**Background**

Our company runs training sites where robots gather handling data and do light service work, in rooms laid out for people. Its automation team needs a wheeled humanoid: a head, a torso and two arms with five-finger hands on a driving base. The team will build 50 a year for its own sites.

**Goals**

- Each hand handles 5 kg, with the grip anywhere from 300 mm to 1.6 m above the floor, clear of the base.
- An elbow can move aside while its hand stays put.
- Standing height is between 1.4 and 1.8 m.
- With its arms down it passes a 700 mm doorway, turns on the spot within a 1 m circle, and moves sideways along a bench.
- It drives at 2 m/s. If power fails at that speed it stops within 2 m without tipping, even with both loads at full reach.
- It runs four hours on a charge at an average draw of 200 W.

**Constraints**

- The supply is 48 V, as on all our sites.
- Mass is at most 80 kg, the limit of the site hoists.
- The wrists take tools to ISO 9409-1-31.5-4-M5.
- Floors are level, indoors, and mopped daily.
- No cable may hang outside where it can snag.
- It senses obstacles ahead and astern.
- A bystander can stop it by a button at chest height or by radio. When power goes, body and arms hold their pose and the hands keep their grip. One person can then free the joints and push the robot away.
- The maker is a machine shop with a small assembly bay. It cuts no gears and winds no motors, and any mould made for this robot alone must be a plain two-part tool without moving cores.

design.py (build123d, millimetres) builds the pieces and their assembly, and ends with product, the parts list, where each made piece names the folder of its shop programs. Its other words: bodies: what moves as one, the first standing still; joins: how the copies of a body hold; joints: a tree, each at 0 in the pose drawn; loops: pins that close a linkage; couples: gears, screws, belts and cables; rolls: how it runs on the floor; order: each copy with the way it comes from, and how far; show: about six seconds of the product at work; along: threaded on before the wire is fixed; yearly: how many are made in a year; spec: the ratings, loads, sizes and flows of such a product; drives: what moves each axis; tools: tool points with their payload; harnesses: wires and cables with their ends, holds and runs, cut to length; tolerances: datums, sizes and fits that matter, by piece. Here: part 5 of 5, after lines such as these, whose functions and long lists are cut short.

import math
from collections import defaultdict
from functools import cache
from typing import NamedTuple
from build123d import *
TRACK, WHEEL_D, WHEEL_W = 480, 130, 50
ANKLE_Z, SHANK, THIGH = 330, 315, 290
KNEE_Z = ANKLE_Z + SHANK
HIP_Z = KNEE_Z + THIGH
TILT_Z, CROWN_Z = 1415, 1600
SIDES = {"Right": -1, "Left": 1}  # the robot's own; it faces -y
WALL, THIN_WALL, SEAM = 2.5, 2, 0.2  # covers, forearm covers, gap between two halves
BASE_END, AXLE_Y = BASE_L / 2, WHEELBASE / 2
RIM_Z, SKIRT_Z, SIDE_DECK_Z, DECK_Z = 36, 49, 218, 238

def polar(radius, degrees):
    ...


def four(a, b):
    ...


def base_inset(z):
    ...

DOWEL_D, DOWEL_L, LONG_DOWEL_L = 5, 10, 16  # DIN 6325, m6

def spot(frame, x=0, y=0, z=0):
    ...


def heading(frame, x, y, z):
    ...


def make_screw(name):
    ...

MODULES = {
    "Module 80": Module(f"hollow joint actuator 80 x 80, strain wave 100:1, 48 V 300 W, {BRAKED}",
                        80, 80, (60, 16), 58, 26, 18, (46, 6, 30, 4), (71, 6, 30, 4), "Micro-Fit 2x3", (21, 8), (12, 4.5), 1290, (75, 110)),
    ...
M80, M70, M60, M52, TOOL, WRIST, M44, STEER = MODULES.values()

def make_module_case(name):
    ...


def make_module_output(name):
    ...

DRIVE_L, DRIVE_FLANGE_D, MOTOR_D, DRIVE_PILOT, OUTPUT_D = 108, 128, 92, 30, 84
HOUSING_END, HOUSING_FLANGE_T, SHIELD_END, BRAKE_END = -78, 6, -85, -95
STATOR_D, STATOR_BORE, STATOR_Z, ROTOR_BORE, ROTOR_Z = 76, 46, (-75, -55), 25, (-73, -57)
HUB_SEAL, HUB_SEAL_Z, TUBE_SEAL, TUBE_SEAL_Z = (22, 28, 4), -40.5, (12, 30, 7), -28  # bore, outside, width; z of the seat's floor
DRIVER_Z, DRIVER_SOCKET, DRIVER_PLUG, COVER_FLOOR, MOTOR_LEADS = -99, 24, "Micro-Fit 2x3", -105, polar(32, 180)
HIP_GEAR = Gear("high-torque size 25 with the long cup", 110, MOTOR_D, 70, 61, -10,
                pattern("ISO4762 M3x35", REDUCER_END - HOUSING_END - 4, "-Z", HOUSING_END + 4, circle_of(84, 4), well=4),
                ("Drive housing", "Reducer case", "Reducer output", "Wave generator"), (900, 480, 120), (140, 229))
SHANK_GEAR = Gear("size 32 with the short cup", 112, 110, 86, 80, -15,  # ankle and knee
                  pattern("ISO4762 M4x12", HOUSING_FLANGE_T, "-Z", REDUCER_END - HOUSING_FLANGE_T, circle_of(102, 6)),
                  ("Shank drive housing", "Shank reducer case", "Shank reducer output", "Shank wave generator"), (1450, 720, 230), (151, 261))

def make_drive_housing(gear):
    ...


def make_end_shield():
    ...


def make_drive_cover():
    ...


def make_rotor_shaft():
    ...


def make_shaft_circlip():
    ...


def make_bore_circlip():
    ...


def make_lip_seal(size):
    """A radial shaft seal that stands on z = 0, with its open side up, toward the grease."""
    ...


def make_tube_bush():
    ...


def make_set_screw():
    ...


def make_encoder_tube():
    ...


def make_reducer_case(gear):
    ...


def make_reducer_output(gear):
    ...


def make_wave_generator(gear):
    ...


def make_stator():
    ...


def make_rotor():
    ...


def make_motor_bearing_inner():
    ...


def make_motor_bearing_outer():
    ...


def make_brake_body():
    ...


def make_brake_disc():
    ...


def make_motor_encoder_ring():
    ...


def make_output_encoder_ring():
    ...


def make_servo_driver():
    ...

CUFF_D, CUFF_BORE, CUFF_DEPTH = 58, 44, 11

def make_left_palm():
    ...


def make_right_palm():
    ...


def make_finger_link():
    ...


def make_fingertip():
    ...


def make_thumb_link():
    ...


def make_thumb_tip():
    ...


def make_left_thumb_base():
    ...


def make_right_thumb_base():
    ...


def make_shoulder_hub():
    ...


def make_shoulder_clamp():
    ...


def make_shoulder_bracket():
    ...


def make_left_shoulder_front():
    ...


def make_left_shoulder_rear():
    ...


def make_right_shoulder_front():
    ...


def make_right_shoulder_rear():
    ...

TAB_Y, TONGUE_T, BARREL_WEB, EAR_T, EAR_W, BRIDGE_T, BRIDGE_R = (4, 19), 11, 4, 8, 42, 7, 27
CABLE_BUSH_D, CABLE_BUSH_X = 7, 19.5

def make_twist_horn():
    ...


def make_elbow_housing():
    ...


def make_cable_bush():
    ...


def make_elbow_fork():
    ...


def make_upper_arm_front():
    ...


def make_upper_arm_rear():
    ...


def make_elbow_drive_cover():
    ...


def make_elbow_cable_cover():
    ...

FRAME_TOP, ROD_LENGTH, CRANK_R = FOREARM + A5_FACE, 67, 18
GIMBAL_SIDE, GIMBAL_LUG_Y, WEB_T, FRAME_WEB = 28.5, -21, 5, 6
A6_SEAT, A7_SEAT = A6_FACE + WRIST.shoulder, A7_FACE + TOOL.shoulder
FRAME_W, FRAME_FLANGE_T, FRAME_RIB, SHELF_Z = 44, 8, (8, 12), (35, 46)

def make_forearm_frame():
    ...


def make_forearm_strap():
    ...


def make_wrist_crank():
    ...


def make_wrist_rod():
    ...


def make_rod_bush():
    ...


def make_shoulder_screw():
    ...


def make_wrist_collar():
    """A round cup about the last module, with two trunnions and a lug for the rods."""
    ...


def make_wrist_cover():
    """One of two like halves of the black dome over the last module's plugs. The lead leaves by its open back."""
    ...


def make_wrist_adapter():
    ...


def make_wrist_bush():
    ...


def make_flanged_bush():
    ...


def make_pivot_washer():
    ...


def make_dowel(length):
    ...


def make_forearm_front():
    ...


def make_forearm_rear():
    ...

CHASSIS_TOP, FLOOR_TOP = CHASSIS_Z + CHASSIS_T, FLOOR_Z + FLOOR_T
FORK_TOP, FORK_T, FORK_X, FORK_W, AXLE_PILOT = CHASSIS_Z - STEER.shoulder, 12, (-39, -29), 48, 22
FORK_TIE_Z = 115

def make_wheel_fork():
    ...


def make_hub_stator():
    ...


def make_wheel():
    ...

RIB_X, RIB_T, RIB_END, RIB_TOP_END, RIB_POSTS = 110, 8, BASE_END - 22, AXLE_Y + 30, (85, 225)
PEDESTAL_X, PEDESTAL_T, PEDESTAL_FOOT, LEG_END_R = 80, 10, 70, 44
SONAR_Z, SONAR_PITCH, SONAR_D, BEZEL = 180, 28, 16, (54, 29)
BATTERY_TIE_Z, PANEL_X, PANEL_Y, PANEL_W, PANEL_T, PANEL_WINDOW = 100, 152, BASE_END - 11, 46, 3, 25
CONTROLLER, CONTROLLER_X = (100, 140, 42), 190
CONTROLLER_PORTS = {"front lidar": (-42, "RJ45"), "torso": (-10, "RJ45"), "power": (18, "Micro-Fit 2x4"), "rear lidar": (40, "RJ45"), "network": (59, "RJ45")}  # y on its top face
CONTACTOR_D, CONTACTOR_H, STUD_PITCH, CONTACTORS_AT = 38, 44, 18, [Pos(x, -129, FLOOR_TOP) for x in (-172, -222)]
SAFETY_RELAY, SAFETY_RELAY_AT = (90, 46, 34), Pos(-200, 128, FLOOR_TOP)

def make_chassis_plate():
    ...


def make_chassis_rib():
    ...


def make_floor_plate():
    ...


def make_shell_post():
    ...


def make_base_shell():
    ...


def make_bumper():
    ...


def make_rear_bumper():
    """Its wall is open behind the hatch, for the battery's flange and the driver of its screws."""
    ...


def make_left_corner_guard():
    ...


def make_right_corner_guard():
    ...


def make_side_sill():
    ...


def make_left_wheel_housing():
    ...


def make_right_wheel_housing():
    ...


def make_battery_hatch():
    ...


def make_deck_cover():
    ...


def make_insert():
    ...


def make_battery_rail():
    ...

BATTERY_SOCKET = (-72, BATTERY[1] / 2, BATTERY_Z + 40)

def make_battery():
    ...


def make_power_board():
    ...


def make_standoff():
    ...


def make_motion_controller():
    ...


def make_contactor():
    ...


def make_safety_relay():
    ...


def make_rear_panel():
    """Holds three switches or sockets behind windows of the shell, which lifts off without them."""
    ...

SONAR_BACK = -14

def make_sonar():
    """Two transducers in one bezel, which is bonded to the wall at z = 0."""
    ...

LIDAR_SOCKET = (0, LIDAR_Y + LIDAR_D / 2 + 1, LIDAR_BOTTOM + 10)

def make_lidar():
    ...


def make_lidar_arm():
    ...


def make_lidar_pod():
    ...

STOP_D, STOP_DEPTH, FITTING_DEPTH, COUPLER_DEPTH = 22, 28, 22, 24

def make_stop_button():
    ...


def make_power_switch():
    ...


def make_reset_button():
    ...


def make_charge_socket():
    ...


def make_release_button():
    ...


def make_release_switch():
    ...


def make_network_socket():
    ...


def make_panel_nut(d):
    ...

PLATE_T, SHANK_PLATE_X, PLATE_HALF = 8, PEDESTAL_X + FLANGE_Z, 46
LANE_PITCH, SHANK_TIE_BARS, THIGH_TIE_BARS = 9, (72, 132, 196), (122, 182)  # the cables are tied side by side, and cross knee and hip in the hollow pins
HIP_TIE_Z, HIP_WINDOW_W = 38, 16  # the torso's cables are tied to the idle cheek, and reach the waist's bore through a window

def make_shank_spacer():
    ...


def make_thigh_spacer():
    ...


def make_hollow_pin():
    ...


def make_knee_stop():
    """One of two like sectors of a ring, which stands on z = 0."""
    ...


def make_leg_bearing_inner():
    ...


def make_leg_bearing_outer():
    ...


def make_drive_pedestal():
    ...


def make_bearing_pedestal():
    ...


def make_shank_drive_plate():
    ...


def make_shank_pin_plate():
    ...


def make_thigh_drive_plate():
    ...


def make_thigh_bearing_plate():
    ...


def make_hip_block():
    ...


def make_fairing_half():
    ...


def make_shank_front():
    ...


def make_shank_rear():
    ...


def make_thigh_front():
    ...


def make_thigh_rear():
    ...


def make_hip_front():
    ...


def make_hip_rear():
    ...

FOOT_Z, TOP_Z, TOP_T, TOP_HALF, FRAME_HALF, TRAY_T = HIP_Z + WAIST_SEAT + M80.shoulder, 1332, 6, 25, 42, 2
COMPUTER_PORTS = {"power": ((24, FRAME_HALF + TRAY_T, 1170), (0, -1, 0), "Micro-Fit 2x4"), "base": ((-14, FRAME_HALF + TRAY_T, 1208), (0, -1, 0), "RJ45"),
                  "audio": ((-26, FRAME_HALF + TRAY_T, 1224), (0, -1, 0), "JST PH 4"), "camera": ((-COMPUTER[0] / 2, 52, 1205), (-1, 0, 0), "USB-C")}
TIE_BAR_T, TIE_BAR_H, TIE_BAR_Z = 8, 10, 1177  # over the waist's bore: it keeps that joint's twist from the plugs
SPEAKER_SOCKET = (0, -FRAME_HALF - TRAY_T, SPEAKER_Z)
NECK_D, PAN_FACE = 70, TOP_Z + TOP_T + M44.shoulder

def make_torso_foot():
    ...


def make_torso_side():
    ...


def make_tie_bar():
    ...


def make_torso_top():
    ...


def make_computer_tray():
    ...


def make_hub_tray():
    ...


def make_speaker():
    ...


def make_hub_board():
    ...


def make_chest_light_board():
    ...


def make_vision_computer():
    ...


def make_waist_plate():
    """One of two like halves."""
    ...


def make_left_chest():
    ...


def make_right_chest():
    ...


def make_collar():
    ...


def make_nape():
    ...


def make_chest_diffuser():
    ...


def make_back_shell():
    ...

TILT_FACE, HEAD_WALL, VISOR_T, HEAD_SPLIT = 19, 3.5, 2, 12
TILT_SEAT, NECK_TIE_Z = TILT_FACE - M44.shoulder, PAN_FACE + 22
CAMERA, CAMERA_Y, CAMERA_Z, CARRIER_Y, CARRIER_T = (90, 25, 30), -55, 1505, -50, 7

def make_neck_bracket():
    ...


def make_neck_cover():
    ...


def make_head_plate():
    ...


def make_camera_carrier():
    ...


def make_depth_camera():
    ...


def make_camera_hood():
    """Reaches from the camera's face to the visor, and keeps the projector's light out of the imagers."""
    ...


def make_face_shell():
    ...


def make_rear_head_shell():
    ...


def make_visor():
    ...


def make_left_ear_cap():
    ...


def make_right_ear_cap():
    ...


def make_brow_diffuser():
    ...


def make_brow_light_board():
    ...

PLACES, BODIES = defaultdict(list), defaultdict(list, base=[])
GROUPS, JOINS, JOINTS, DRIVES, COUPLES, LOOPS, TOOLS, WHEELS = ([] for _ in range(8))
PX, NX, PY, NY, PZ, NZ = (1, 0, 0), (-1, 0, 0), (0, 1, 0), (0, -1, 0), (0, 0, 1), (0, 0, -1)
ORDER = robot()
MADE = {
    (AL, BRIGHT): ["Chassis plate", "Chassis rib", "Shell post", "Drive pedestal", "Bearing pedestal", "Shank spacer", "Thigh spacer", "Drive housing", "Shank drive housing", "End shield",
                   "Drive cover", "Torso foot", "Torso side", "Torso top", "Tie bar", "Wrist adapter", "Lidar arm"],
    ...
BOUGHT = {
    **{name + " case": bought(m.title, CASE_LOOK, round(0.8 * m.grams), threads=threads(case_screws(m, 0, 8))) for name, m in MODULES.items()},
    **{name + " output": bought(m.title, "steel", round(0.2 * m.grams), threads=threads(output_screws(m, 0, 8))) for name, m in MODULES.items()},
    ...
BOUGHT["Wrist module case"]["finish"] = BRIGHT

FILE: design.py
PIECES = {**{name: {"folder": name.lower().replace(" ", "_"), "material": material, "finish": finish} for (material, finish), names in MADE.items() for name in names}, **BOUGHT}


# ================================================================ wiring
# BAT, MAIN   48 V 20 Ah pack, 25 A fuse, AWG10; the charge socket feeds it through 8 A (CHG)
# KEY, VL     48 V 3 A through the power switch, for two isolated converters of 12 V 3.3 A. The torso's has a return of its own (LGND), which no drive current can take
# +12V        4 A. Base, 2.7 A: motion controller, two lidars (over their Ethernet leads), safety relay, coils; torso, 2.7 A: vision computer with its fan
# AUX         12 V through 1 A: sonars, chest light
# 5 V         from the vision computer's USB: depth camera, speaker
# S10..S22    the stop button's two channels. It, or the radio stop, takes RUN at once from the motion controller (CAN 1, 2) and the vision computer (CAN 3, 4),
#             which brake their axes. Whatever they do, the safety relay drops both contactors 0.2 s later (stop category 1), and the spring brakes do the rest.
#             A welded contactor or precharge relay holds the loop FB open, and bars the reset
# VM          48 V, precharged, behind the two contactors in series; the controller reads it (SENSE). Without it every brake closes; steering and neck have none.
#             Braking current goes back into the pack (54.6 V when full); once a contactor or the pack's protection has opened, a chopper takes it at 58 V, up to 330 W.
#             The two computers share out the current, and keep each branch below its fuse:
#   VW1..VW4  5 A, AWG22, CAN 1: steering module, then hub motor
#   VLEG      10 A, AWG16, CAN 2: ankle, knee
#   VHIP      10 A, AWG16, CAN 2: hip, waist
#   VTOP      15 A, AWG14, to the hub board. On CAN 3 and 4: VR and VLT, 5 A, AWG20: shoulder to elbow; WR and WLT, 3 A, AWG24: forearm twist, wrist and hand;
#             their common return is AWG18. VN, 2 A, AWG26, CAN 3: pan, tilt, brow light
# REL         48 V 2 A, AWG26, from MAIN, so from pack or charger with the robot switched off. It opens the brakes through the drivers' release inputs, which
#             feed the coils alone; a driver without VM shorts its windings, so that a loaded joint sinks slowly:
#   FREEW     wheels, by the switch on the rear panel, which also breaks the stop channel between S10 and S11
#   FREEL     leg and waist, while the button on the rear panel is held
#   FREEA     arms, while the button on the back is held
# Every joint has its driver behind the motor, which feeds the windings and the brake and reads both encoders. Its second socket passes all pins on.
# Each bus has two terminators of 120 ohm. CAN 1: both at its star point on the power board; CAN 2: switched on in the knee's and the waist's driver;
# CAN 3 and 4: on the hub board and in the hand. Leads that reach each other's sockets have unlike housings, or the same pins and fuse.
# Tasks and data come and go by the vision computer's Wi-Fi, or by the network socket on the rear panel.
HARNESSES = []
BUS, INLET, OUTLET = "AWG28", 1, -1
LEG_CONTACTS, BOARD_CONTACTS, ARM_CONTACTS = {"amps": 12.5, "mm2": 1.35}, {"amps": 13}, {"amps": 8.5}  # Micro-Fit+, Mini-Fit Plus HCS, Micro-Fit for AWG18
LOOSE = None  # where a lead turns in a joint's bore, its fine-stranded wires lie loose, so that each twists by itself


class On:
    """A copy that wiring is plugged or fastened to. Places are in its piece's coordinates."""

    def __init__(self, piece, body="base", which=0):
        self.name = [name for name in BODIES[body] if name.rpartition("-")[0] == piece][which]
        self.piece, self.frame = piece, PLACES[piece][int(self.name.rpartition("-")[2]) - 1]
        self.module = MODULES.get(piece.removesuffix(" case"))

    def at(self, *points):
        return [spot(self.frame, *point) for point in points]

    def end(self, by, mouth, out, row=PX, **more):
        return {"on": self.name, "by": by, "at": spot(self.frame, *mouth), "out": heading(self.frame, *out), "row": heading(self.frame, *row), **more}

    def socket(self, side, **more):
        """The inlet or outlet of a joint."""
        if self.piece == "Servo driver":
            return self.end(DRIVER_PLUG, (0, side * DRIVER_SOCKET, -DRIVE_L - 1), NZ, **LEG_CONTACTS, **more)
        m = self.module
        return self.end(m.plug, (0, side * m.socket[0], m.socket[1] - m.length), NZ, **more)

    def eye(self, side, along):
        """A tie on one of a module's two eyes, which keeps the joint's movement from the crimps."""
        x, z = self.module.eye
        return self.tie((side * x, 0, z - 1.9), along)

    def over_cap(self, *points):
        return self.at(*[(x, y, self.module.eye[1] - 2) for x, y in points])

    def through_bore(self, side, pigtail, length):
        """From a module's outlet round to an eye, then through the bore to the output face."""
        (x, z), offset = self.module.eye, self.module.socket[0]
        return [pigtail, *self.over_cap((side * x, -0.8 * offset)), self.eye(side, (-0.6 * side, 1, 0)),
                length, *self.at((side * x / 3, 5, z - 3), (-side, 3, z + 1), (0, 0, 4 - self.module.length), (0, 0, -2))]

    def tie(self, at, along):
        return {"tie": self.name, "at": spot(self.frame, *at), "along": heading(self.frame, *along)}

    def tape(self, at, along):
        return {"by": "tape", "on": self.name, "at": spot(self.frame, *at), "along": heading(self.frame, *along)}


def header(board, n, **more):
    return {"board": f"{board} board-1", "ref": f"J{n}", "keyed": f"marker sleeve J{n}", **more}


def harness(name, after, way, wires=(), cable=None, cover=None, fed_from=1):
    """way: ends, holds, free lengths and guiding points in turn. wires: net, size and colour, amps; each keeps its pin, but the first starts at the pin fed_from."""
    ends, holds, via = {}, {}, []
    for item in way:
        if isinstance(item, dict):
            known, key = (holds, f"hold{len(holds) + 1}") if "along" in item else (ends, "abcd"[len(ends)])
            known[key] = item
        via.append(key if isinstance(item, dict) else item)
    HARNESSES.append({"name": name, "after": after, "ends": ends, "holds": holds, "runs": [{"via": via, "cover": cover} if cover else via],
                      "wires": [[net, f"{a}.{pin if pin > 1 else fed_from}", f"{b}.{pin}", *rest] for a, b in zip(ends, list(ends)[1:]) for pin, (net, *rest) in enumerate(wires, 1)],
                      "cables": [{**cable, "from": "a", "to": "b"}] if cable else []})


def pair(net, size, amps, back="GND", colour="red", coat="PTFE flex"):
    return [(net, f"{size} {coat} {colour}", amps), (back, f"{size} {coat} black", amps)]


def can(n):
    return [(f"CAN{n}H", f"{BUS} PTFE flex white", 0.05), (f"CAN{n}L", f"{BUS} PTFE flex grey", 0.05)]


def signals(*nets, size="AWG26"):
    return [(net, f"{size} PTFE flex {colour}", 0.05) for net, colour in zip(nets, ("yellow", "orange", "blue", "violet", "white", "grey", "brown"))]


def release(net, amps):
    return [(net, "AWG26 PTFE flex brown", amps)]


def lead(name, after, wires, *way, cover="twisted", **more):
    """Power, bus and brake release from one joint to the next."""
    harness(name, after, way, wires, cover=cover, **more)


ETHERNET = {"kind": "slim Cat6 robot cable", "d": 3.6, "amps": 0.5}
STOP_LOOP = ("S11", "S12", "S21", "S22")
SONAR_WIRES = pair("AUX", "AWG26", 0.1) + can(1)


def shell_plug(out, mate):
    """A half of the inline pair under the deck cover."""
    return {"by": "JST SM 4", "at": [-70, 190, 211], "out": list(out), "row": list(PX), "mates": mate + ".a", "after": "@shell"}


def wire_shell():
    """The sonars are wired on the bench, and part from the chassis at a plug under the deck cover."""
    shell = On("Base shell")
    under_deck = [item for y in (190, 60, -70, -200) for item in (131, shell.tape((-122, y, DECK_Z - WALL - 2.1), NY))][1:]
    on_wall = lambda x: shell.tape((x, base_inset(160) + WALL + 1.3 - BASE_END, 160), PX)
    sonars = [On("Sonar", which=n).end("JST PH 4", (SONAR_PITCH / 2, 0, SONAR_BACK), NZ) for n in (1, 0, 2)]
    lead("shell sonars", "Sonar-3", SONAR_WIRES, shell_plug(PY, "sonars"), 105, [-96, 230, 220], *under_deck, 190, [-165, -275, 204],
         sonars[0], 210, [-200, -312, 168], on_wall(-40), 75, [4, -340, 165], sonars[1], 75, [24, -340, 165], on_wall(68), 205, [215, -300, 170], sonars[2])

def wire_base():
    plate, rib, far_rib, controller, top = On("Chassis plate"), On("Chassis rib", which=1), On("Chassis rib"), On("Motion controller"), CHASSIS_TOP + 2.2
    port = lambda name: controller.end(CONTROLLER_PORTS[name][1], (CONTROLLER_X - 28, CONTROLLER_PORTS[name][0], FLOOR_TOP + CONTROLLER[2]), PZ, PY, keyed=f"marker sleeve {name}", after="@floor")
    on_post = lambda which, side, lane, z, way=PZ: which.tie((RIB_X + 6.5, side * RIB_POSTS[0] + lane, z), way)
    for n, (corner, (x, y)) in enumerate(zip(("front right", "front left", "rear right", "rear left"), four(1, 1))):
        steering, fork = On("Steering module case", which=n), On("Wheel fork", corner + " fork")
        wires = lambda amps: pair(f"VW{n + 1}", "AWG22", amps) + can(1) + release("FREEW", 0.1)
        way = ([220, *plate.at((-205, 100 * y, 150), (-200, 165 * y, 190)), plate.tie((-200, (AXLE_Y - 30) * y, top), (0, y, 0)), 85 if y < 0 else 70] if x < 0 else
               [155, on_post(rib, -y, 4 * -y, 140), 225, *plate.at((-132, 100 * y, 186), (-108, 200 * y, 196)), plate.tie((-60, (AXLE_Y - 9) * y, top), PX),
                121, plate.tie((60, (AXLE_Y - 9) * y, top), PX), 93, plate.tie((150, (AXLE_Y + 3) * y, top), PX), 105])
        lead(f"{corner} steering", "@floor", wires(4), header("Power", 5 + n), *way, *steering.at((0, STEER.socket[0], -STEER.length - 8)), steering.socket(INLET, after=f"@{corner} module"))
        lead(f"{corner} wheel", On("Hub stator", corner + " fork").name, wires(3.1), steering.socket(OUTLET, fitted_in_place=True), *steering.through_bore(1, 23, 140),
             *fork.at((-20, 0, FORK_TOP - 7), (FORK_X[0], 0, FORK_TOP - 6)), fork.tie((FORK_X[0] - 2, 0, FORK_TIE_Z), NZ), 62, *fork.at((FORK_X[0] - 11, 0, 76)),
             On("Hub stator", corner + " fork").end(STEER.plug, (FORK_X[1] - 3, 0, WHEEL_D / 2), NX, PY), cover=LOOSE)
    on_rib = lambda post, z, d: rib.tie((RIB_X + RIB_T / 2 + d / 2 + 0.2, -RIB_POSTS[post], z), NY)
    on_far_rib = lambda post, z, d: far_rib.tie((RIB_X + RIB_T / 2 + d / 2 + 0.2, RIB_POSTS[post], z), PY)
    harness("battery", "@floor", [header("Power", 1), 175, [-146, -25, 96], on_rib(0, BATTERY_TIE_Z, 10.7), 141, on_rib(1, 110, 10.7), 150, [-122, 285, 107], [-96, 312, 106],
                                  On("Battery").end("XT90", BATTERY_SOCKET, PY, PZ)], pair("BAT", "AWG10", 22, coat="silicone"))
    for n, (power, coil, mirror_contact) in enumerate(((("MID", "MAIN"), ("OUT1", "GND"), ("FB", "FB1")), (("VM", "MID"), ("OUT2", "HOLD"), ("FB1", "FB2")))):
        contactor = On("Contactor", which=n)
        studs = {str(k + 1): at for k, at in enumerate(contactor.at(*[(s * STUD_PITCH / 2, 0, CONTACTOR_H) for s in (-1, 1)]))}
        harness(f"contactor {n + 1}", "Contactor-2", [header("Power", 13 + n), 59, contactor.end("ring M5", (0, 0, CONTACTOR_H), PY, PZ, pins=studs)], [(net, "AWG10 silicone red", 22) for net in power])
        harness(f"contactor {n + 1} coil", "Contactor-2", [header("Power", 18 + n), 110, *contactor.at((18, 70, 44)), contactor.end("lead", (*polar(CONTACTOR_D / 2, 45), 30), (1, 2, 0), PZ, pitch=1.5)],
                pair(coil[0], "AWG22", 0.25, coil[1]) + signals(*mirror_contact), cover="twisted")
    harness("safety relay", "Contactor-2", [header("Power", 16), 95, [-200, 92, 108], On("Safety relay").end("Micro-Fit 2x6", (0, -10, SAFETY_RELAY[2]), PZ)],
            pair("+12V", "AWG22", 0.8) + [(net, "AWG22 PTFE flex green", 0.3) for net in ("OUT1", "OUT2")] + signals("S10", *STOP_LOOP[1:], "RUN", "FB", "RESET"), cover="braid")
    harness("controller", "@floor", [header("Power", 11), 80, on_post(rib, -1, 3, 128), 150, [-131, 86, 182], [-112, 94, 192], plate.tie((-50, 94, top), PX), 101, plate.tie((50, 94, top), PX),
                                     140, [112, 94, 192], [131, 84, 182], on_post(far_rib, 1, -3, 140, NZ), 105, [132, 52, 116], port("power")],
            pair("+12V", "AWG22", 1.9) + can(1) + can(2) + signals("RUN", "SENSE"), cover="twisted")
    for n, (name, s) in enumerate((("front lidar", -1), ("rear lidar", 1))):
        harness(name, "@floor", [On("Lidar", which=n).end("RJ45", LIDAR_SOCKET, PY), 185, [10, 210 * s, 204], [50, 158 * s, 193], plate.tie((94, 150 * s, top), PX), 120, [134, 128 * s, 182],
                                 on_post(far_rib, s, 4 * s, 140, (0, -0.4 * s, -1)), 90, port(name)], cable=ETHERNET)
    harness("network", "@floor", [port("network"), 200, [150, 110, 128], on_far_rib(1, 90, ETHERNET["d"]), 95, [136, 268, 88], On("Network socket").end("RJ45", (0, 0, -COUPLER_DEPTH), NZ)], cable=ETHERNET)
    lead("sonars", "@floor", SONAR_WIRES, shell_plug(NY, "shell sonars"), 58, plate.tie((-94, 150, top), NX), 125, [-130, 135, 180], on_post(rib, -1, -6, 122, NZ), 100, header("Power", 12))
    terminals = lambda piece, pitch=7: On(piece).end("spade 2.8", (0, 0, -FITTING_DEPTH), NZ, pitch=pitch)
    for piece, n, wires, z in (("Reset button", 4, signals("FB3", "RESET"), 134), ("Power switch", 3, pair("KEY", "AWG22", 1.5, "VL"), 126), ("Charge socket", 2, pair("CHG", "AWG18", 6), 88)):
        first = [185, [-150, 0, 84], on_rib(0, 82, 3.4), 141] if piece == "Charge socket" else [205, [-140, 130, z - 10]]
        harness(piece.lower(), "@floor", [header("Power", n), *first, on_rib(1, z, 3.4), 110, [-135, 275, z], terminals(piece)], wires, cover="twisted")
    # the release leads cross under the battery, through the windows of ribs and rails
    for piece, n, wires, y, z, rise, pitch in (("Release switch", 20, pair("REL", "AWG26", 0.4, "FREEW") + signals("S10", "S11"), 150, 114, 170, 4.5),
                                               ("Release button", 21, pair("REL", "AWG26", 0.5, "FREEL"), 164, 132, 180, 7)):
        tape, over_rib = (lambda x: On("Floor plate").tape((x, y, FLOOR_TOP + 1.3), PX)), (lambda s: [s * RIB_X, y, FLOOR_TOP + 19])
        harness(piece.lower(), "@floor", [header("Power", n), 215, [-136, y - 30, 74], over_rib(-1), tape(-50), 101, tape(50), rise, over_rib(1), [126, 190, z - 24], on_far_rib(1, z, 2.2),
                                          110, [135, 275, z], terminals(piece, pitch)], wires, cover="twisted")
    return port("torso")


def wire_drive(joint, body, which):
    """Windings and brake to the driver; each lead lies in a loop round the brake."""
    stator, brake, driver = (On(piece, body, which) for piece in ("Stator", "Brake body", "Servo driver"))
    around = lambda *angles: driver.at(*[(*polar(32.5, a), BRAKE_END) for a in angles])
    pads = lambda a: driver.end("solder", (*polar(32, a), DRIVER_Z + 0.2), (*polar(1, a - 90), 0.5), (*polar(1, a), 0), pitch=2.2)
    harness(joint + " motor", brake.name, [stator.end("lead", (*MOTOR_LEADS, STATOR_Z[0]), NZ, PY, pitch=2), 90, *around(195, 230, 270), pads(315)],
            [(phase, f"AWG18 PTFE flex {colour}", 8.5) for phase, colour in zip("UVW", ("yellow", "green", "blue"))])
    harness(joint + " brake", brake.name, [brake.end("lead", (*polar(27, 340), BRAKE_END + 2), (*polar(1, 10), 0), PZ, pitch=1.2), 68, *around(0, 30, 60), pads(100)],
            pair("BRAKE+", "AWG26", 0.13, "BRAKE-"))
    return driver


def wire_leg(uplink):
    ankle, knee, hip = wire_drive("ankle", "shank", 0), wire_drive("knee", "shank", 1), wire_drive("hip", "hip", 0)
    chassis, plate, thigh, waist = On("Chassis plate"), On("Shank pin plate", "shank"), On("Thigh bearing plate", "thigh"), On("Module 80 case", "hip")
    wires = lambda net, amps: pair(net, "AWG16", amps) + can(2) + release("FREEL", 0.25)
    on_chassis = lambda side, y, d: chassis.tie((74 * side, y, CHASSIS_TOP + d / 2 + 0.2), (-side, 0, 0))

    def tied(on, x, y, bars):
        ties = [on.tie((x, y, z), PZ) for z in bars]
        return [item for tie, a, b in zip(ties, bars, bars[1:]) for item in (tie, b - a)] + ties[-1:]

    def up_the_shank(lane, d):
        return tied(plate, d / 2 + 0.2 - SHANK_PLATE_X, (lane - 2) * LANE_PITCH, SHANK_TIE_BARS)

    def up_the_leg(lane, d, over_ankle, over_knee, over_hip):
        """Behind the ankle's drive, out through the knee's hollow pin, up the outside of the thigh plate, and in through the hip's pin."""
        y, outside = (lane - 2.5) * LANE_PITCH, -PEDESTAL_X - PLATE_T - d / 2 - 0.2
        pin = lambda z, way: [[x, y * share, z + way * rise] for x, share, rise in ((-46, 1.2, -36), (-54, 0.75, -6), (-70, 0.8, 0), (-85, 0.75, 6), (outside - 1, 1.2, 32))][::way]
        return [over_ankle, [-30, y + 8, 225], [-32, y + 8, 270], [-44, y + 8, ANKLE_Z], *up_the_shank(lane, d), over_knee, *pin(KNEE_Z, 1),
                *tied(thigh, outside, y, THIGH_TIE_BARS), over_hip, *pin(HIP_Z, -1)[:3], [-52, 0.6 * y, HIP_Z + 3]]

    def through_waist(lane, bar_lane, d, face=1):
        """From a tie on the hip's idle cheek over the drive, and up the waist's bore to a tie on the torso's bar."""
        y, in_bore = lane * LANE_PITCH, polar(4, 180 - 120 * lane)
        looped = {"after": waist.name}  # the ties go through the cheek before the drive is in, and are drawn tight from outside
        return [On("Hip block", "hip").tie((d / 2 + 0.2 - SHANK_PLATE_X, y, HIP_TIE_Z), PZ) | looped, 245, [-41, y / 2, HIP_Z + 53], [-22, y / 2, HIP_Z + 57], [*in_bore, HIP_Z + 76], [*in_bore, FOOT_Z + PLATE_T],
                On("Tie bar", "torso").tie((bar_lane * LANE_PITCH, face * ((TIE_BAR_T + d) / 2 + 0.2), TIE_BAR_Z), PZ)]

    d = 4.2
    lead("ankle", "@floor", wires("VLEG", 9), header("Power", 9, **BOARD_CONTACTS), 185, [-135, -24, 182], on_chassis(-1, -24, d), 185, [-38, -26, 210], [-36, -55, 270],
         plate.tie((d / 2 + 0.2 - SHANK_PLATE_X, -40, -2), (0, 0.1, 1)), 80, *plate.at((-42, -32, 26), (-44, -16, 18)), ankle.socket(INLET))
    lead("knee", "@shank", wires("VLEG", 8.3), ankle.socket(OUTLET), 95, *plate.at((-46, 18, 14), (-46, -12, 46)), *up_the_shank(0, d), 130,
         *plate.at((-46, -22, SHANK - 44)), knee.socket(INLET))
    lead("hip", "@thigh bearing side", wires("VHIP", 9), header("Power", 15, after="@floor", **BOARD_CONTACTS), 185, [-135, -10, 182], on_chassis(-1, -12, d), *up_the_leg(1, d, 250, 290, 170),
         hip.socket(INLET))
    lead("waist", "@hip drive", wires("VHIP", 6.3), waist.socket(INLET, after=waist.name, **LEG_CONTACTS), 100, [-16, 18, HIP_Z + 52], [-36, 22, HIP_Z + 40], [-45, 24, HIP_Z + 16], hip.socket(OUTLET))
    harness("trunk", "@hub tray", [header("Power", 10, after="@floor"), 175, [-135, 4, 182], on_chassis(-1, 0, 4.8), *up_the_leg(3, 4.8, 250, 288, 190), *through_waist(-1, 0, 4.8), 38,
                                   header("Hub", 1, fitted_in_place=True)], pair("VTOP>VM", "AWG14", 14), cover="twisted")
    harness("logic", "@hub tray", [header("Power", 17, after="@floor"), 200, [-135, 16, 182], on_chassis(-1, 12, 3.6), *up_the_leg(4, 3.6, 250, 282, 185), *through_waist(1, 1, 3.6), 43,
                                   header("Hub", 7, fitted_in_place=True)],
            pair("VL", "AWG22", 0.75, "GND>LGND") + signals(*STOP_LOOP, "RUN", size="AWG24") + release("REL", 0.9), cover="twisted")
    mouth, out, plug = COMPUTER_PORTS["base"]
    harness("uplink", "@computer tray", [uplink, 165, [140, 10, 184], on_chassis(1, 12, ETHERNET["d"]), *up_the_leg(2, ETHERNET["d"], 305, 284, 169), *through_waist(0, -1, ETHERNET["d"], -1), 48,
                                         On("Vision computer", "torso").end(plug, mouth, out, fitted_in_place=True)], cable=ETHERNET)


def wire_torso():
    computer, tray, bracket, plate, carrier = On("Vision computer", "torso"), On("Computer tray", "torso"), On("Neck bracket", "neck"), On("Head plate", "head"), On("Camera carrier", "head")
    port = lambda name, row=PX: computer.end(COMPUTER_PORTS[name][2], *COMPUTER_PORTS[name][:2], row, keyed=f"marker sleeve {name}")
    pan, tilt, neck = On("Module 44 case", "torso"), On("Module 44 case", "neck"), pair("VN", "AWG26", 0.7) + can(3)
    harness("computer", "@computer tray", [header("Hub", 5), 55, port("power")], pair("+12V", "AWG22", 2.6) + can(3) + can(4) + signals("RUN"), cover="twisted")
    harness("speaker", "@computer tray", [port("audio"), 105, On("Speaker", "torso").end("JST PH 4", SPEAKER_SOCKET, PY, keyed="marker sleeve audio")],
            [*pair("+5V", "AWG26", 0.6), ("D+", f"{BUS} PTFE flex green", 0.02), ("D-", f"{BUS} PTFE flex white", 0.02)], cover="twisted")
    harness("chest light", "@hub tray", [header("Hub", 6), 130, [-24, 5, 1125], [-14, -25, 1108], header("Chest light", 1)], pair("AUX>+12V", "AWG26", 0.06), cover="twisted")
    harness("stop button", "@computer tray", [header("Hub", 8), 160, [28, 4, 1225], [18, -4, 1262], [4, 16, 1278], On("Stop button", "torso").end("spade 2.8", (0, 0, -STOP_DEPTH), NZ, pitch=5)], signals(*STOP_LOOP), cover="twisted")
    harness("arm release", "@computer tray", [header("Hub", 9), 125, [24, -4, 1122], [16, 20, 1108], On("Release button", "torso").end("spade 2.8", (0, 0, -FITTING_DEPTH), NZ, pitch=7)],
            pair("REL", "AWG26", 0.9, "FREEA"), cover="twisted")
    lead("neck pan", "@hub tray", neck, header("Hub", 4), 100, [4, -10, 1260], pan.socket(INLET, keyed="marker sleeve neck"))
    lead("neck tilt", tilt.name, neck, pan.socket(OUTLET, fitted_in_place=True, keyed="marker sleeve tilt"), *pan.through_bore(1, 18, 110), [TILT_SEAT, 0, PAN_FACE + 13],
         [-22, -7, PAN_FACE + 12], bracket.tie((TILT_SEAT - WEB_T - 1.3, -14, NECK_TIE_Z), PZ), 29, [-28, -8, TILT_Z - 11], tilt.socket(INLET), cover=LOOSE)
    harness("brow light", carrier.name, [tilt.socket(OUTLET, keyed="marker sleeve brow"), 95, [-31, 0, TILT_Z + 20], carrier.tie((-46, CARRIER_Y + CARRIER_T + 1.3, 1480), PZ), 49,
                                         carrier.tie((-46, CARRIER_Y + CARRIER_T + 1.3, 1528), PZ), 115, [-25, -15, 1560], header("Brow light", 1)], pair("VN", "AWG26", 0.01), cover="twisted")
    harness("camera", "Depth camera-1", [port("camera", PZ), 100, [-86, 52, 1222], [-62, 50, 1254], tray.tie((-36, FRAME_HALF + TRAY_T + 1.7, 1258), (1, 0, 0.5)), 160, [-12, 42, 1292], [-12, 29, TOP_Z],
                                         bracket.tie((TILT_SEAT - WEB_T / 2, 24.7, NECK_TIE_Z), PZ), 110, [-8, 26, TILT_Z + 14], plate.tie((TILT_FACE - 1.7, -8, 1466), (0, -0.3, 1)), 72, [10, -4, 1496],
                                         On("Depth camera", "head").end("USB-C", (0, CAMERA_Y, CAMERA_Z), PY)], cable={"kind": "slim USB 3 robot cable with screw-locked plugs", "d": 3, "amps": 0.6})


def wire_arm(side):
    name, s = side.lower(), SIDES[side]
    net, wrist_net, n, bus = {"Right": ("VR", "WR", 2, 3), "Left": ("VLT", "WLT", 3, 4)}[side]
    a1 = On("Module 80 case", "torso", list(SIDES).index(side))
    a2, a3, a4, a5, a6, a7, hub, bracket, barrel, fork, frame, collar, palm = (On(piece, f"{name} {body}") for piece, body in (
        ("Module 70 case", "hub"), ("Module 60 case", "shoulder"), ("Module 60 case", "upper arm"), ("Module 52 case", "fork"), ("Wrist module case", "forearm"),
        ("Tool module case", "gimbal"), ("Shoulder hub", "hub"), ("Shoulder bracket", "shoulder"), ("Elbow housing", "upper arm"), ("Elbow fork", "fork"),
        ("Forearm frame", "forearm"), ("Wrist collar", "gimbal"), (side + " palm", "hand")))
    inlet, outlet = (lambda module, end=end, **more: module.socket(end, **ARM_CONTACTS, **more) for end in (INLET, OUTLET))
    upper = lambda amps: [(net, "AWG20 PTFE flex red", amps), ("GND", "AWG18 PTFE flex black", amps + 2.5), *can(bus), *release("FREEA", 0.45), (wrist_net, "AWG24 PTFE flex orange", 2.5)]
    lower = lambda amps: pair(wrist_net, "AWG24", amps, colour="grey") + can(bus) + release("FREEA", 0.15)
    link = lambda joint, *rest, **more: lead(f"{name} {joint}", *rest, **more)
    link("shoulder pitch", "@hub tray", upper(4.2), header("Hub", n, **ARM_CONTACTS), 60, [s * 22, 2, 1245], inlet(a1))
    link("shoulder roll", hub.name, upper(4.2), outlet(a1), *a1.through_bore(1, 35, 185), *hub.at((-44, 3, 0), (-39, 14, 0), (-33, 27, 3), (-20, 38, 12)),
         a2.eye(1, (-0.9, 1, 0)) | {"after": a2.name}, 21, inlet(a2, after=a2.name), cover=LOOSE)
    link("arm twist", f"@{name} upper arm", upper(4.2), outlet(a2), 31, *hub.at((-1, 40, 6)), a2.eye(-1, (*polar(1, 225 - 10 * s), 0)), 95, *bracket.at((8, 39, -22), (4, 26, -48)),
         a3.eye(1, (-0.3, 1, 0)), 19, inlet(a3))
    link("elbow", a4.name, upper(2.1), outlet(a3, fitted_in_place=True), *a3.through_bore(-1, 24, 155), *barrel.at((0, 0, 85)), barrel.tie((10, TAB_Y[0] - 1.8, 52), (0.4, 0, -1)), 70,
         *barrel.at((CABLE_BUSH_X, 0, 34), (22, 0, 27), (31, -1, 25), (37, -6, 15)), inlet(a4, fitted_in_place=True), cover=LOOSE)
    link("forearm twist", f"@{name} forearm", lower(2.5), outlet(a4), 19, a4.eye(1, (0.5, 1, 0)), 75, *fork.at((38, -6, -26), (26, -4, -42)),
         a5.eye(-1, (1, 1, 0)), 20, a5.socket(INLET), fed_from=6)
    link("wrist bend", a6.name, lower(2.3), a5.socket(OUTLET, fitted_in_place=True), *a5.through_bore(1, 26, 140), *frame.at((0, 8, FRAME_TOP - 6), (0, 24, FRAME_TOP - 6), (1, 33, FRAME_TOP - 15)),
         a6.eye(1, (-1, 1, 0)), 17, a6.socket(INLET), cover=LOOSE)
    link("wrist roll", f"@{name} wrist", lower(1.5), a6.socket(OUTLET), 33, *frame.at((15, 34, 54)), frame.tie((17.5, A6_SEAT + FRAME_WEB + 1.4, SHELF_Z[0] + 4), NZ), 62,
         *collar.at((15, 26, 23), (9, 16, 22)), a7.eye(1, (-0.4, 1, 0)), 21, a7.socket(INLET, keyed="marker sleeve in"), cover="braid")
    link("hand", palm.name, lower(0.7)[:-1], a7.socket(OUTLET, fitted_in_place=True, keyed="marker sleeve out"), *a7.through_bore(-1, 26, 104),
         palm.end("lead", (0, 0, CUFF_DEPTH), NZ, pitch=1.8), cover=LOOSE)


wire_leg(wire_base())
wire_shell()
wire_torso()
for side in SIDES:
    wire_arm(side)


if __name__ == "__main__":
    assembly = Compound(children=[
        PLACES["Chassis plate"][0] * make_chassis_plate(),  # Chassis plate-1
        *[at * make_chassis_rib() for at in PLACES["Chassis rib"]],  # Chassis rib
        *[at * make_shell_post() for at in PLACES["Shell post"]],  # Shell post
        PLACES["Drive pedestal"][0] * make_drive_pedestal(),  # Drive pedestal-1
        PLACES["Bearing pedestal"][0] * make_bearing_pedestal(),  # Bearing pedestal-1
        *[at * make_shank_spacer() for at in PLACES["Shank spacer"]],  # Shank spacer
        PLACES["Thigh spacer"][0] * make_thigh_spacer(),  # Thigh spacer
        PLACES["Drive housing"][0] * make_drive_housing(HIP_GEAR),  # Drive housing-1
        *[at * make_drive_housing(SHANK_GEAR) for at in PLACES["Shank drive housing"]],  # Shank drive housing
        *[at * make_end_shield() for at in PLACES["End shield"]],  # End shield
        *[at * make_drive_cover() for at in PLACES["Drive cover"]],  # Drive cover
        PLACES["Torso foot"][0] * make_torso_foot(),  # Torso foot-1
        *[at * make_torso_side() for at in PLACES["Torso side"]],  # Torso side
        PLACES["Torso top"][0] * make_torso_top(),  # Torso top-1
        *[at * make_wrist_adapter() for at in PLACES["Wrist adapter"]],  # Wrist adapter
        PLACES["Shank drive plate"][0] * make_shank_drive_plate(),  # Shank drive plate-1
        PLACES["Shank pin plate"][0] * make_shank_pin_plate(),  # Shank pin plate-1
        PLACES["Thigh drive plate"][0] * make_thigh_drive_plate(),  # Thigh drive plate-1
        PLACES["Thigh bearing plate"][0] * make_thigh_bearing_plate(),  # Thigh bearing plate-1
        *[at * make_hollow_pin() for at in PLACES["Hollow pin"]],  # Hollow pin
        *[at * make_knee_stop() for at in PLACES["Knee stop"]],  # Knee stop
        PLACES["Hip block"][0] * make_hip_block(),  # Hip block-1
        *[at * make_twist_horn() for at in PLACES["Twist horn"]],  # Twist horn
        *[at * make_forearm_frame() for at in PLACES["Forearm frame"]],  # Forearm frame
        *[at * make_forearm_strap() for at in PLACES["Forearm strap"]],  # Forearm strap
        *[at * make_wrist_collar() for at in PLACES["Wrist collar"]],  # Wrist collar
        *[at * make_encoder_tube() for at in PLACES["Encoder tube"]],  # Encoder tube
        PLACES["Neck bracket"][0] * make_neck_bracket(),  # Neck bracket-1
        PLACES["Head plate"][0] * make_head_plate(),  # Head plate-1
        *[at * make_wheel_fork() for at in PLACES["Wheel fork"]],  # Wheel fork
        *[at * make_shoulder_hub() for at in PLACES["Shoulder hub"]],  # Shoulder hub
        *[at * make_shoulder_clamp() for at in PLACES["Shoulder clamp"]],  # Shoulder clamp
        *[at * make_shoulder_bracket() for at in PLACES["Shoulder bracket"]],  # Shoulder bracket
        *[at * make_elbow_fork() for at in PLACES["Elbow fork"]],  # Elbow fork
        *[at * make_elbow_housing() for at in PLACES["Elbow housing"]],  # Elbow housing
        PLACES["Hub tray"][0] * make_hub_tray(),  # Hub tray-1
        PLACES["Computer tray"][0] * make_computer_tray(),  # Computer tray-1
        PLACES["Floor plate"][0] * make_floor_plate(),  # Floor plate-1
        *[at * make_rotor_shaft() for at in PLACES["Rotor shaft"]],  # Rotor shaft
        *[at * make_wrist_crank() for at in PLACES["Wrist crank"]],  # Wrist crank
        *[at * make_wrist_rod() for at in PLACES["Wrist rod"]],  # Wrist rod
        PLACES["Base shell"][0] * make_base_shell(),  # Base shell-1
        PLACES["Battery hatch"][0] * make_battery_hatch(),  # Battery hatch-1
        PLACES["Deck cover"][0] * make_deck_cover(),  # Deck cover-1
        *[at * make_fairing_half() for at in PLACES["Fairing half"]],  # Fairing half
        PLACES["Shank front"][0] * make_shank_front(),  # Shank front-1
        PLACES["Shank rear"][0] * make_shank_rear(),  # Shank rear-1
        PLACES["Thigh front"][0] * make_thigh_front(),  # Thigh front-1
        PLACES["Thigh rear"][0] * make_thigh_rear(),  # Thigh rear-1
        PLACES["Left chest"][0] * make_left_chest(),  # Left chest-1
        PLACES["Right chest"][0] * make_right_chest(),  # Right chest-1
        PLACES["Back shell"][0] * make_back_shell(),  # Back shell-1
        PLACES["Left shoulder front"][0] * make_left_shoulder_front(),  # Left shoulder front-1
        PLACES["Left shoulder rear"][0] * make_left_shoulder_rear(),  # Left shoulder rear-1
        PLACES["Right shoulder front"][0] * make_right_shoulder_front(),  # Right shoulder front-1
        PLACES["Right shoulder rear"][0] * make_right_shoulder_rear(),  # Right shoulder rear-1
        *[at * make_upper_arm_front() for at in PLACES["Upper arm front"]],  # Upper arm front
        *[at * make_upper_arm_rear() for at in PLACES["Upper arm rear"]],  # Upper arm rear
        *[at * make_elbow_drive_cover() for at in PLACES["Elbow drive cover"]],  # Elbow drive cover
        *[at * make_elbow_cable_cover() for at in PLACES["Elbow cable cover"]],  # Elbow cable cover
        *[at * make_forearm_front() for at in PLACES["Forearm front"]],  # Forearm front
        *[at * make_forearm_rear() for at in PLACES["Forearm rear"]],  # Forearm rear
        *[at * make_wrist_cover() for at in PLACES["Wrist cover"]],  # Wrist cover
        PLACES["Lidar pod"][0] * make_lidar_pod(),  # Lidar pod-1
        PLACES["Hip front"][0] * make_hip_front(),  # Hip front-1
        PLACES["Hip rear"][0] * make_hip_rear(),  # Hip rear-1
        *[at * make_waist_plate() for at in PLACES["Waist plate"]],  # Waist plate
        PLACES["Collar"][0] * make_collar(),  # Collar-1
        PLACES["Nape"][0] * make_nape(),  # Nape-1
        PLACES["Neck cover"][0] * make_neck_cover(),  # Neck cover-1
        PLACES["Face shell"][0] * make_face_shell(),  # Face shell-1
        PLACES["Rear head shell"][0] * make_rear_head_shell(),  # Rear head shell-1
        PLACES["Left ear cap"][0] * make_left_ear_cap(),  # Left ear cap-1
        PLACES["Right ear cap"][0] * make_right_ear_cap(),  # Right ear cap-1
        PLACES["Bumper"][0] * make_bumper(),  # Bumper-1
        *[at * make_side_sill() for at in PLACES["Side sill"]],  # Side sill
        *[at * make_left_corner_guard() for at in PLACES["Left corner guard"]],  # Left corner guard
        *[at * make_right_corner_guard() for at in PLACES["Right corner guard"]],  # Right corner guard
        *[at * make_battery_rail() for at in PLACES["Battery rail"]],  # Battery rail
        PLACES["Camera carrier"][0] * make_camera_carrier(),  # Camera carrier-1
        PLACES["Rear bumper"][0] * make_rear_bumper(),  # Rear bumper-1
        *[at * make_rear_panel() for at in PLACES["Rear panel"]],  # Rear panel
        *[at * make_left_wheel_housing() for at in PLACES["Left wheel housing"]],  # Left wheel housing
        *[at * make_right_wheel_housing() for at in PLACES["Right wheel housing"]],  # Right wheel housing
        *[at * make_lidar_arm() for at in PLACES["Lidar arm"]],  # Lidar arm
        PLACES["Tie bar"][0] * make_tie_bar(),  # Tie bar-1
        PLACES["Camera hood"][0] * make_camera_hood(),  # Camera hood-1
        *[at * make_shoulder_screw() for at in PLACES["Shoulder screw"]],  # Shoulder screw
        PLACES["Chest diffuser"][0] * make_chest_diffuser(),  # Chest diffuser-1
        PLACES["Brow diffuser"][0] * make_brow_diffuser(),  # Brow diffuser-1
        PLACES["Visor"][0] * make_visor(),  # Visor-1
        PLACES["Power board"][0] * make_power_board(),  # Power board-1
        PLACES["Hub board"][0] * make_hub_board(),  # Hub board-1
        PLACES["Chest light board"][0] * make_chest_light_board(),  # Chest light board-1
        PLACES["Brow light board"][0] * make_brow_light_board(),  # Brow light board-1
        *[at * make_module_case("Module 80") for at in PLACES["Module 80 case"]],  # Module 80 case
        *[at * make_module_case("Module 70") for at in PLACES["Module 70 case"]],  # Module 70 case
        *[at * make_module_case("Module 60") for at in PLACES["Module 60 case"]],  # Module 60 case
        *[at * make_module_case("Module 52") for at in PLACES["Module 52 case"]],  # Module 52 case
        *[at * make_module_case("Wrist module") for at in PLACES["Wrist module case"]],  # Wrist module case
        *[at * make_module_case("Module 44") for at in PLACES["Module 44 case"]],  # Module 44 case
        *[at * make_module_case("Steering module") for at in PLACES["Steering module case"]],  # Steering module case
        *[at * make_module_output("Module 80") for at in PLACES["Module 80 output"]],  # Module 80 output
        *[at * make_module_output("Module 70") for at in PLACES["Module 70 output"]],  # Module 70 output
        *[at * make_module_output("Module 60") for at in PLACES["Module 60 output"]],  # Module 60 output
        *[at * make_module_output("Module 52") for at in PLACES["Module 52 output"]],  # Module 52 output
        *[at * make_module_output("Wrist module") for at in PLACES["Wrist module output"]],  # Wrist module output
        *[at * make_module_case("Tool module") for at in PLACES["Tool module case"]],  # Tool module case
        *[at * make_module_output("Tool module") for at in PLACES["Tool module output"]],  # Tool module output
        *[at * make_module_output("Module 44") for at in PLACES["Module 44 output"]],  # Module 44 output
        *[at * make_module_output("Steering module") for at in PLACES["Steering module output"]],  # Steering module output
        PLACES["Reducer case"][0] * make_reducer_case(HIP_GEAR),  # Reducer case-1
        *[at * make_reducer_case(SHANK_GEAR) for at in PLACES["Shank reducer case"]],  # Shank reducer case
        PLACES["Reducer output"][0] * make_reducer_output(HIP_GEAR),  # Reducer output-1
        *[at * make_reducer_output(SHANK_GEAR) for at in PLACES["Shank reducer output"]],  # Shank reducer output
        PLACES["Wave generator"][0] * make_wave_generator(HIP_GEAR),  # Wave generator-1
        *[at * make_wave_generator(SHANK_GEAR) for at in PLACES["Shank wave generator"]],  # Shank wave generator
        *[at * make_stator() for at in PLACES["Stator"]],  # Stator
        *[at * make_rotor() for at in PLACES["Rotor"]],  # Rotor
        *[at * make_motor_bearing_inner() for at in PLACES["Motor bearing inner"]],  # Motor bearing inner
        *[at * make_motor_bearing_outer() for at in PLACES["Motor bearing outer"]],  # Motor bearing outer
        *[at * make_brake_body() for at in PLACES["Brake body"]],  # Brake body
        *[at * make_brake_disc() for at in PLACES["Brake disc"]],  # Brake disc
        *[at * make_motor_encoder_ring() for at in PLACES["Motor encoder ring"]],  # Motor encoder ring
        *[at * make_output_encoder_ring() for at in PLACES["Output encoder ring"]],  # Output encoder ring
        *[at * make_servo_driver() for at in PLACES["Servo driver"]],  # Servo driver
        *[at * make_leg_bearing_inner() for at in PLACES["Leg bearing inner"]],  # Leg bearing inner
        *[at * make_leg_bearing_outer() for at in PLACES["Leg bearing outer"]],  # Leg bearing outer
        *[at * make_hub_stator() for at in PLACES["Hub stator"]],  # Hub stator
        *[at * make_wheel() for at in PLACES["Wheel"]],  # Wheel
        PLACES["Battery"][0] * make_battery(),  # Battery-1
        PLACES["Motion controller"][0] * make_motion_controller(),  # Motion controller-1
        PLACES["Vision computer"][0] * make_vision_computer(),  # Vision computer-1
        PLACES["Speaker"][0] * make_speaker(),  # Speaker-1
        PLACES["Depth camera"][0] * make_depth_camera(),  # Depth camera-1
        *[at * make_lidar() for at in PLACES["Lidar"]],  # Lidar
        *[at * make_sonar() for at in PLACES["Sonar"]],  # Sonar
        PLACES["Stop button"][0] * make_stop_button(),  # Stop button-1
        PLACES["Power switch"][0] * make_power_switch(),  # Power switch-1
        PLACES["Charge socket"][0] * make_charge_socket(),  # Charge socket-1

        *[at * make_panel_nut(19) for at in PLACES["Panel nut M19"]],  # Panel nut M19
        PLACES["Panel nut M22"][0] * make_panel_nut(22),  # Panel nut M22-1
        *[at * make_standoff() for at in PLACES["Standoff"]],  # Standoff
        *[at * make_cable_bush() for at in PLACES["Cable bush"]],  # Cable bush
        *[at * make_wrist_bush() for at in PLACES["Wrist bush"]],  # Wrist bush
        *[at * make_flanged_bush() for at in PLACES["Flanged bush"]],  # Flanged bush
        *[at * make_pivot_washer() for at in PLACES["Pivot washer"]],  # Pivot washer
        *[at * make_lip_seal(HUB_SEAL) for at in PLACES["Hub seal"]],  # Hub seal
        *[at * make_lip_seal(TUBE_SEAL) for at in PLACES["Tube seal"]],  # Tube seal
        *[at * make_dowel(DOWEL_L) for at in PLACES["Dowel"]],  # Dowel
        *[at * make_dowel(LONG_DOWEL_L) for at in PLACES["Long dowel"]],  # Long dowel
        *[at * make_rod_bush() for at in PLACES["Rod bush"]],  # Rod bush
        *[at * make_tube_bush() for at in PLACES["Tube bush"]],  # Tube bush
        *[at * make_shaft_circlip() for at in PLACES["Shaft circlip"]],  # Shaft circlip
        *[at * make_bore_circlip() for at in PLACES["Bore circlip"]],  # Bore circlip
        *[at * make_set_screw() for at in PLACES["Set screw"]],  # Set screw
        *[at * make_contactor() for at in PLACES["Contactor"]],  # Contactor
        PLACES["Safety relay"][0] * make_safety_relay(),  # Safety relay-1
        PLACES["Reset button"][0] * make_reset_button(),  # Reset button-1
        *[at * make_release_button() for at in PLACES["Release button"]],  # Release button
        PLACES["Release switch"][0] * make_release_switch(),  # Release switch-1
        PLACES["Network socket"][0] * make_network_socket(),  # Network socket-1
        *[at * make_insert() for at in PLACES["Insert"]],  # Insert
        PLACES["Right palm"][0] * make_right_palm(),  # Right palm-1
        PLACES["Left palm"][0] * make_left_palm(),  # Left palm-1
        PLACES["Right thumb base"][0] * make_right_thumb_base(),  # Right thumb base-1
        PLACES["Left thumb base"][0] * make_left_thumb_base(),  # Left thumb base-1
        *[at * make_finger_link() for at in PLACES["Finger link"]],  # Finger link
        *[at * make_fingertip() for at in PLACES["Fingertip"]],  # Fingertip
        *[at * make_thumb_link() for at in PLACES["Thumb link"]],  # Thumb link
        *[at * make_thumb_tip() for at in PLACES["Thumb tip"]],  # Thumb tip
        *[at * make_screw("ISO4762 M5x20") for at in PLACES["Cap screw M5x20"]],  # Cap screw M5x20
        *[at * make_screw("ISO4762 M3x8") for at in PLACES["Cap screw M3x8"]],  # Cap screw M3x8
        *[at * make_screw("ISO4762 M4x12") for at in PLACES["Cap screw M4x12"]],  # Cap screw M4x12
        *[at * make_screw("ISO4762 M3x35") for at in PLACES["Cap screw M3x35"]],  # Cap screw M3x35
        *[at * make_screw("ISO4762 M4x16") for at in PLACES["Cap screw M4x16"]],  # Cap screw M4x16
        *[at * make_screw("ISO7380 M6x20") for at in PLACES["Button screw M6x20"]],  # Button screw M6x20
        *[at * make_screw("ISO4762 M5x12") for at in PLACES["Cap screw M5x12"]],  # Cap screw M5x12
        *[at * make_screw("ISO4762 M3x16") for at in PLACES["Cap screw M3x16"]],  # Cap screw M3x16
        *[at * make_screw("TAPPING 2.9x9.5") for at in PLACES["Tapping screw 2.9x9.5"]],  # Tapping screw 2.9x9.5
        *[at * make_screw("ISO7380 M3x8") for at in PLACES["Button screw M3x8"]],  # Button screw M3x8
        *[at * make_screw("ISO7380 M3x6") for at in PLACES["Button screw M3x6"]],  # Button screw M3x6
        *[at * make_screw("ISO7380 M4x10") for at in PLACES["Button screw M4x10"]],  # Button screw M4x10
        *[at * make_screw("ISO4762 M5x16") for at in PLACES["Cap screw M5x16"]],  # Cap screw M5x16
        *[at * make_screw("ISO4762 M4x45") for at in PLACES["Cap screw M4x45"]],  # Cap screw M4x45
        *[at * make_screw("ISO4762 M2.5x10") for at in PLACES["Cap screw M2.5x10"]],  # Cap screw M2.5x10
        *[at * make_screw("ISO4762 M3x10") for at in PLACES["Cap screw M3x10"]],  # Cap screw M3x10
        *[at * make_screw("TAPPING 2.9x16") for at in PLACES["Tapping screw 2.9x16"]],  # Tapping screw 2.9x16
        *[at * make_screw("ISO4762 M3x12") for at in PLACES["Cap screw M3x12"]],  # Cap screw M3x12
        *[at * make_screw("ISO4762 M4x20") for at in PLACES["Cap screw M4x20"]],  # Cap screw M4x20
        *[at * make_screw("ISO7380 M4x6") for at in PLACES["Button screw M4x6"]],  # Button screw M4x6
        *[at * make_screw("ISO4762 M3x25") for at in PLACES["Cap screw M3x25"]],  # Cap screw M3x25
        *[at * make_screw("ISO7380 M3x16") for at in PLACES["Button screw M3x16"]],  # Button screw M3x16
        *[at * make_screw("ISO7380 M3x10") for at in PLACES["Button screw M3x10"]],  # Button screw M3x10
        *[at * make_screw("ISO7380 M3x12") for at in PLACES["Button screw M3x12"]],  # Button screw M3x12
        *[at * make_screw("ISO4762 M2.5x5") for at in PLACES["Cap screw M2.5x5"]],  # Cap screw M2.5x5
        *[at * make_screw("TAPPING 2.2x6.5") for at in PLACES["Tapping screw 2.2x6.5"]],  # Tapping screw 2.2x6.5
        *[at * make_screw("TAPPING 2.9x13") for at in PLACES["Tapping screw 2.9x13"]],  # Tapping screw 2.9x13
    ])

product = {
    "name": "Maker H01 wheeled humanoid",
    "yearly": 50,
    "pieces": PIECES,
    "bodies": dict(BODIES),
    "joins": JOINS,
    "joints": JOINTS,
    "loops": LOOPS,
    "couples": COUPLES,
    "drives": DRIVES,
    "tools": TOOLS,
    "rolls": {"along": [0, -1, 0], "wheels": WHEELS},
    "harnesses": HARNESSES,
    "order": ORDER,
    "tolerances": {"together": [["Chassis plate", "Drive pedestal"], ["Chassis plate", "Bearing pedestal"]]},
    "show": [
        {"move": {"left arm twist": 20, "neck pan": 20}, "seconds": 0.6},
        {"move": {"left arm twist": -10, "neck pan": 0}, "seconds": 0.6},
        {"move": {"roll": 350, "left shoulder pitch": -30, "left shoulder roll": -24, "left arm twist": -24, "left elbow": -45, "left forearm twist": -46,
                  "right shoulder pitch": 27, "right arm twist": 11, "right elbow": 37}, "seconds": 1.4},
        {"move": {"ankle": 38, "knee": 80, "hip": 56, "waist": 0, "neck tilt": 22, "left shoulder pitch": 0, "right shoulder pitch": 57, "left elbow": -65, "right elbow": 17,
                  "left shoulder roll": -23, "right shoulder roll": 0, "left arm twist": -24, "right arm twist": 10, "left forearm twist": -46, "right forearm twist": 8,
                  "left wrist bend": 20, "right wrist bend": -20, "left wrist roll": 20, "right wrist roll": -20}, "seconds": 1.6},
        {"move": {**{f"{side} {finger}{part}": 45 for side in ("left", "right") for finger in ("index", "middle", "ring", "little") for part in ("", " tip")},
                  "left thumb swing": 60, "right thumb swing": 40}, "seconds": 0.6},
        {"move": {"ankle": 0, "knee": 0, "hip": 0, "waist": 40, "neck tilt": 0, "neck pan": 15, "left shoulder pitch": -25, "right shoulder pitch": 32,
                  "left elbow": -40, "right elbow": 42, **{f"{end} {side} steering": 45 for end in ("front", "rear") for side in ("left", "right")}}, "seconds": 1.6}],
    # The ranges are each axis's own. The controller keeps the links apart and the weight between the wheels
    "spec": {"grams": 64000, "volts": 48, "watts": 200, "run_hours": 4,
             "loads": [{"on": tool["on"], "newtons": round(9.81 * tool["payload_kg"]), "way": [0, 0, -1], "at": tool["at"]} for tool in TOOLS]},
}
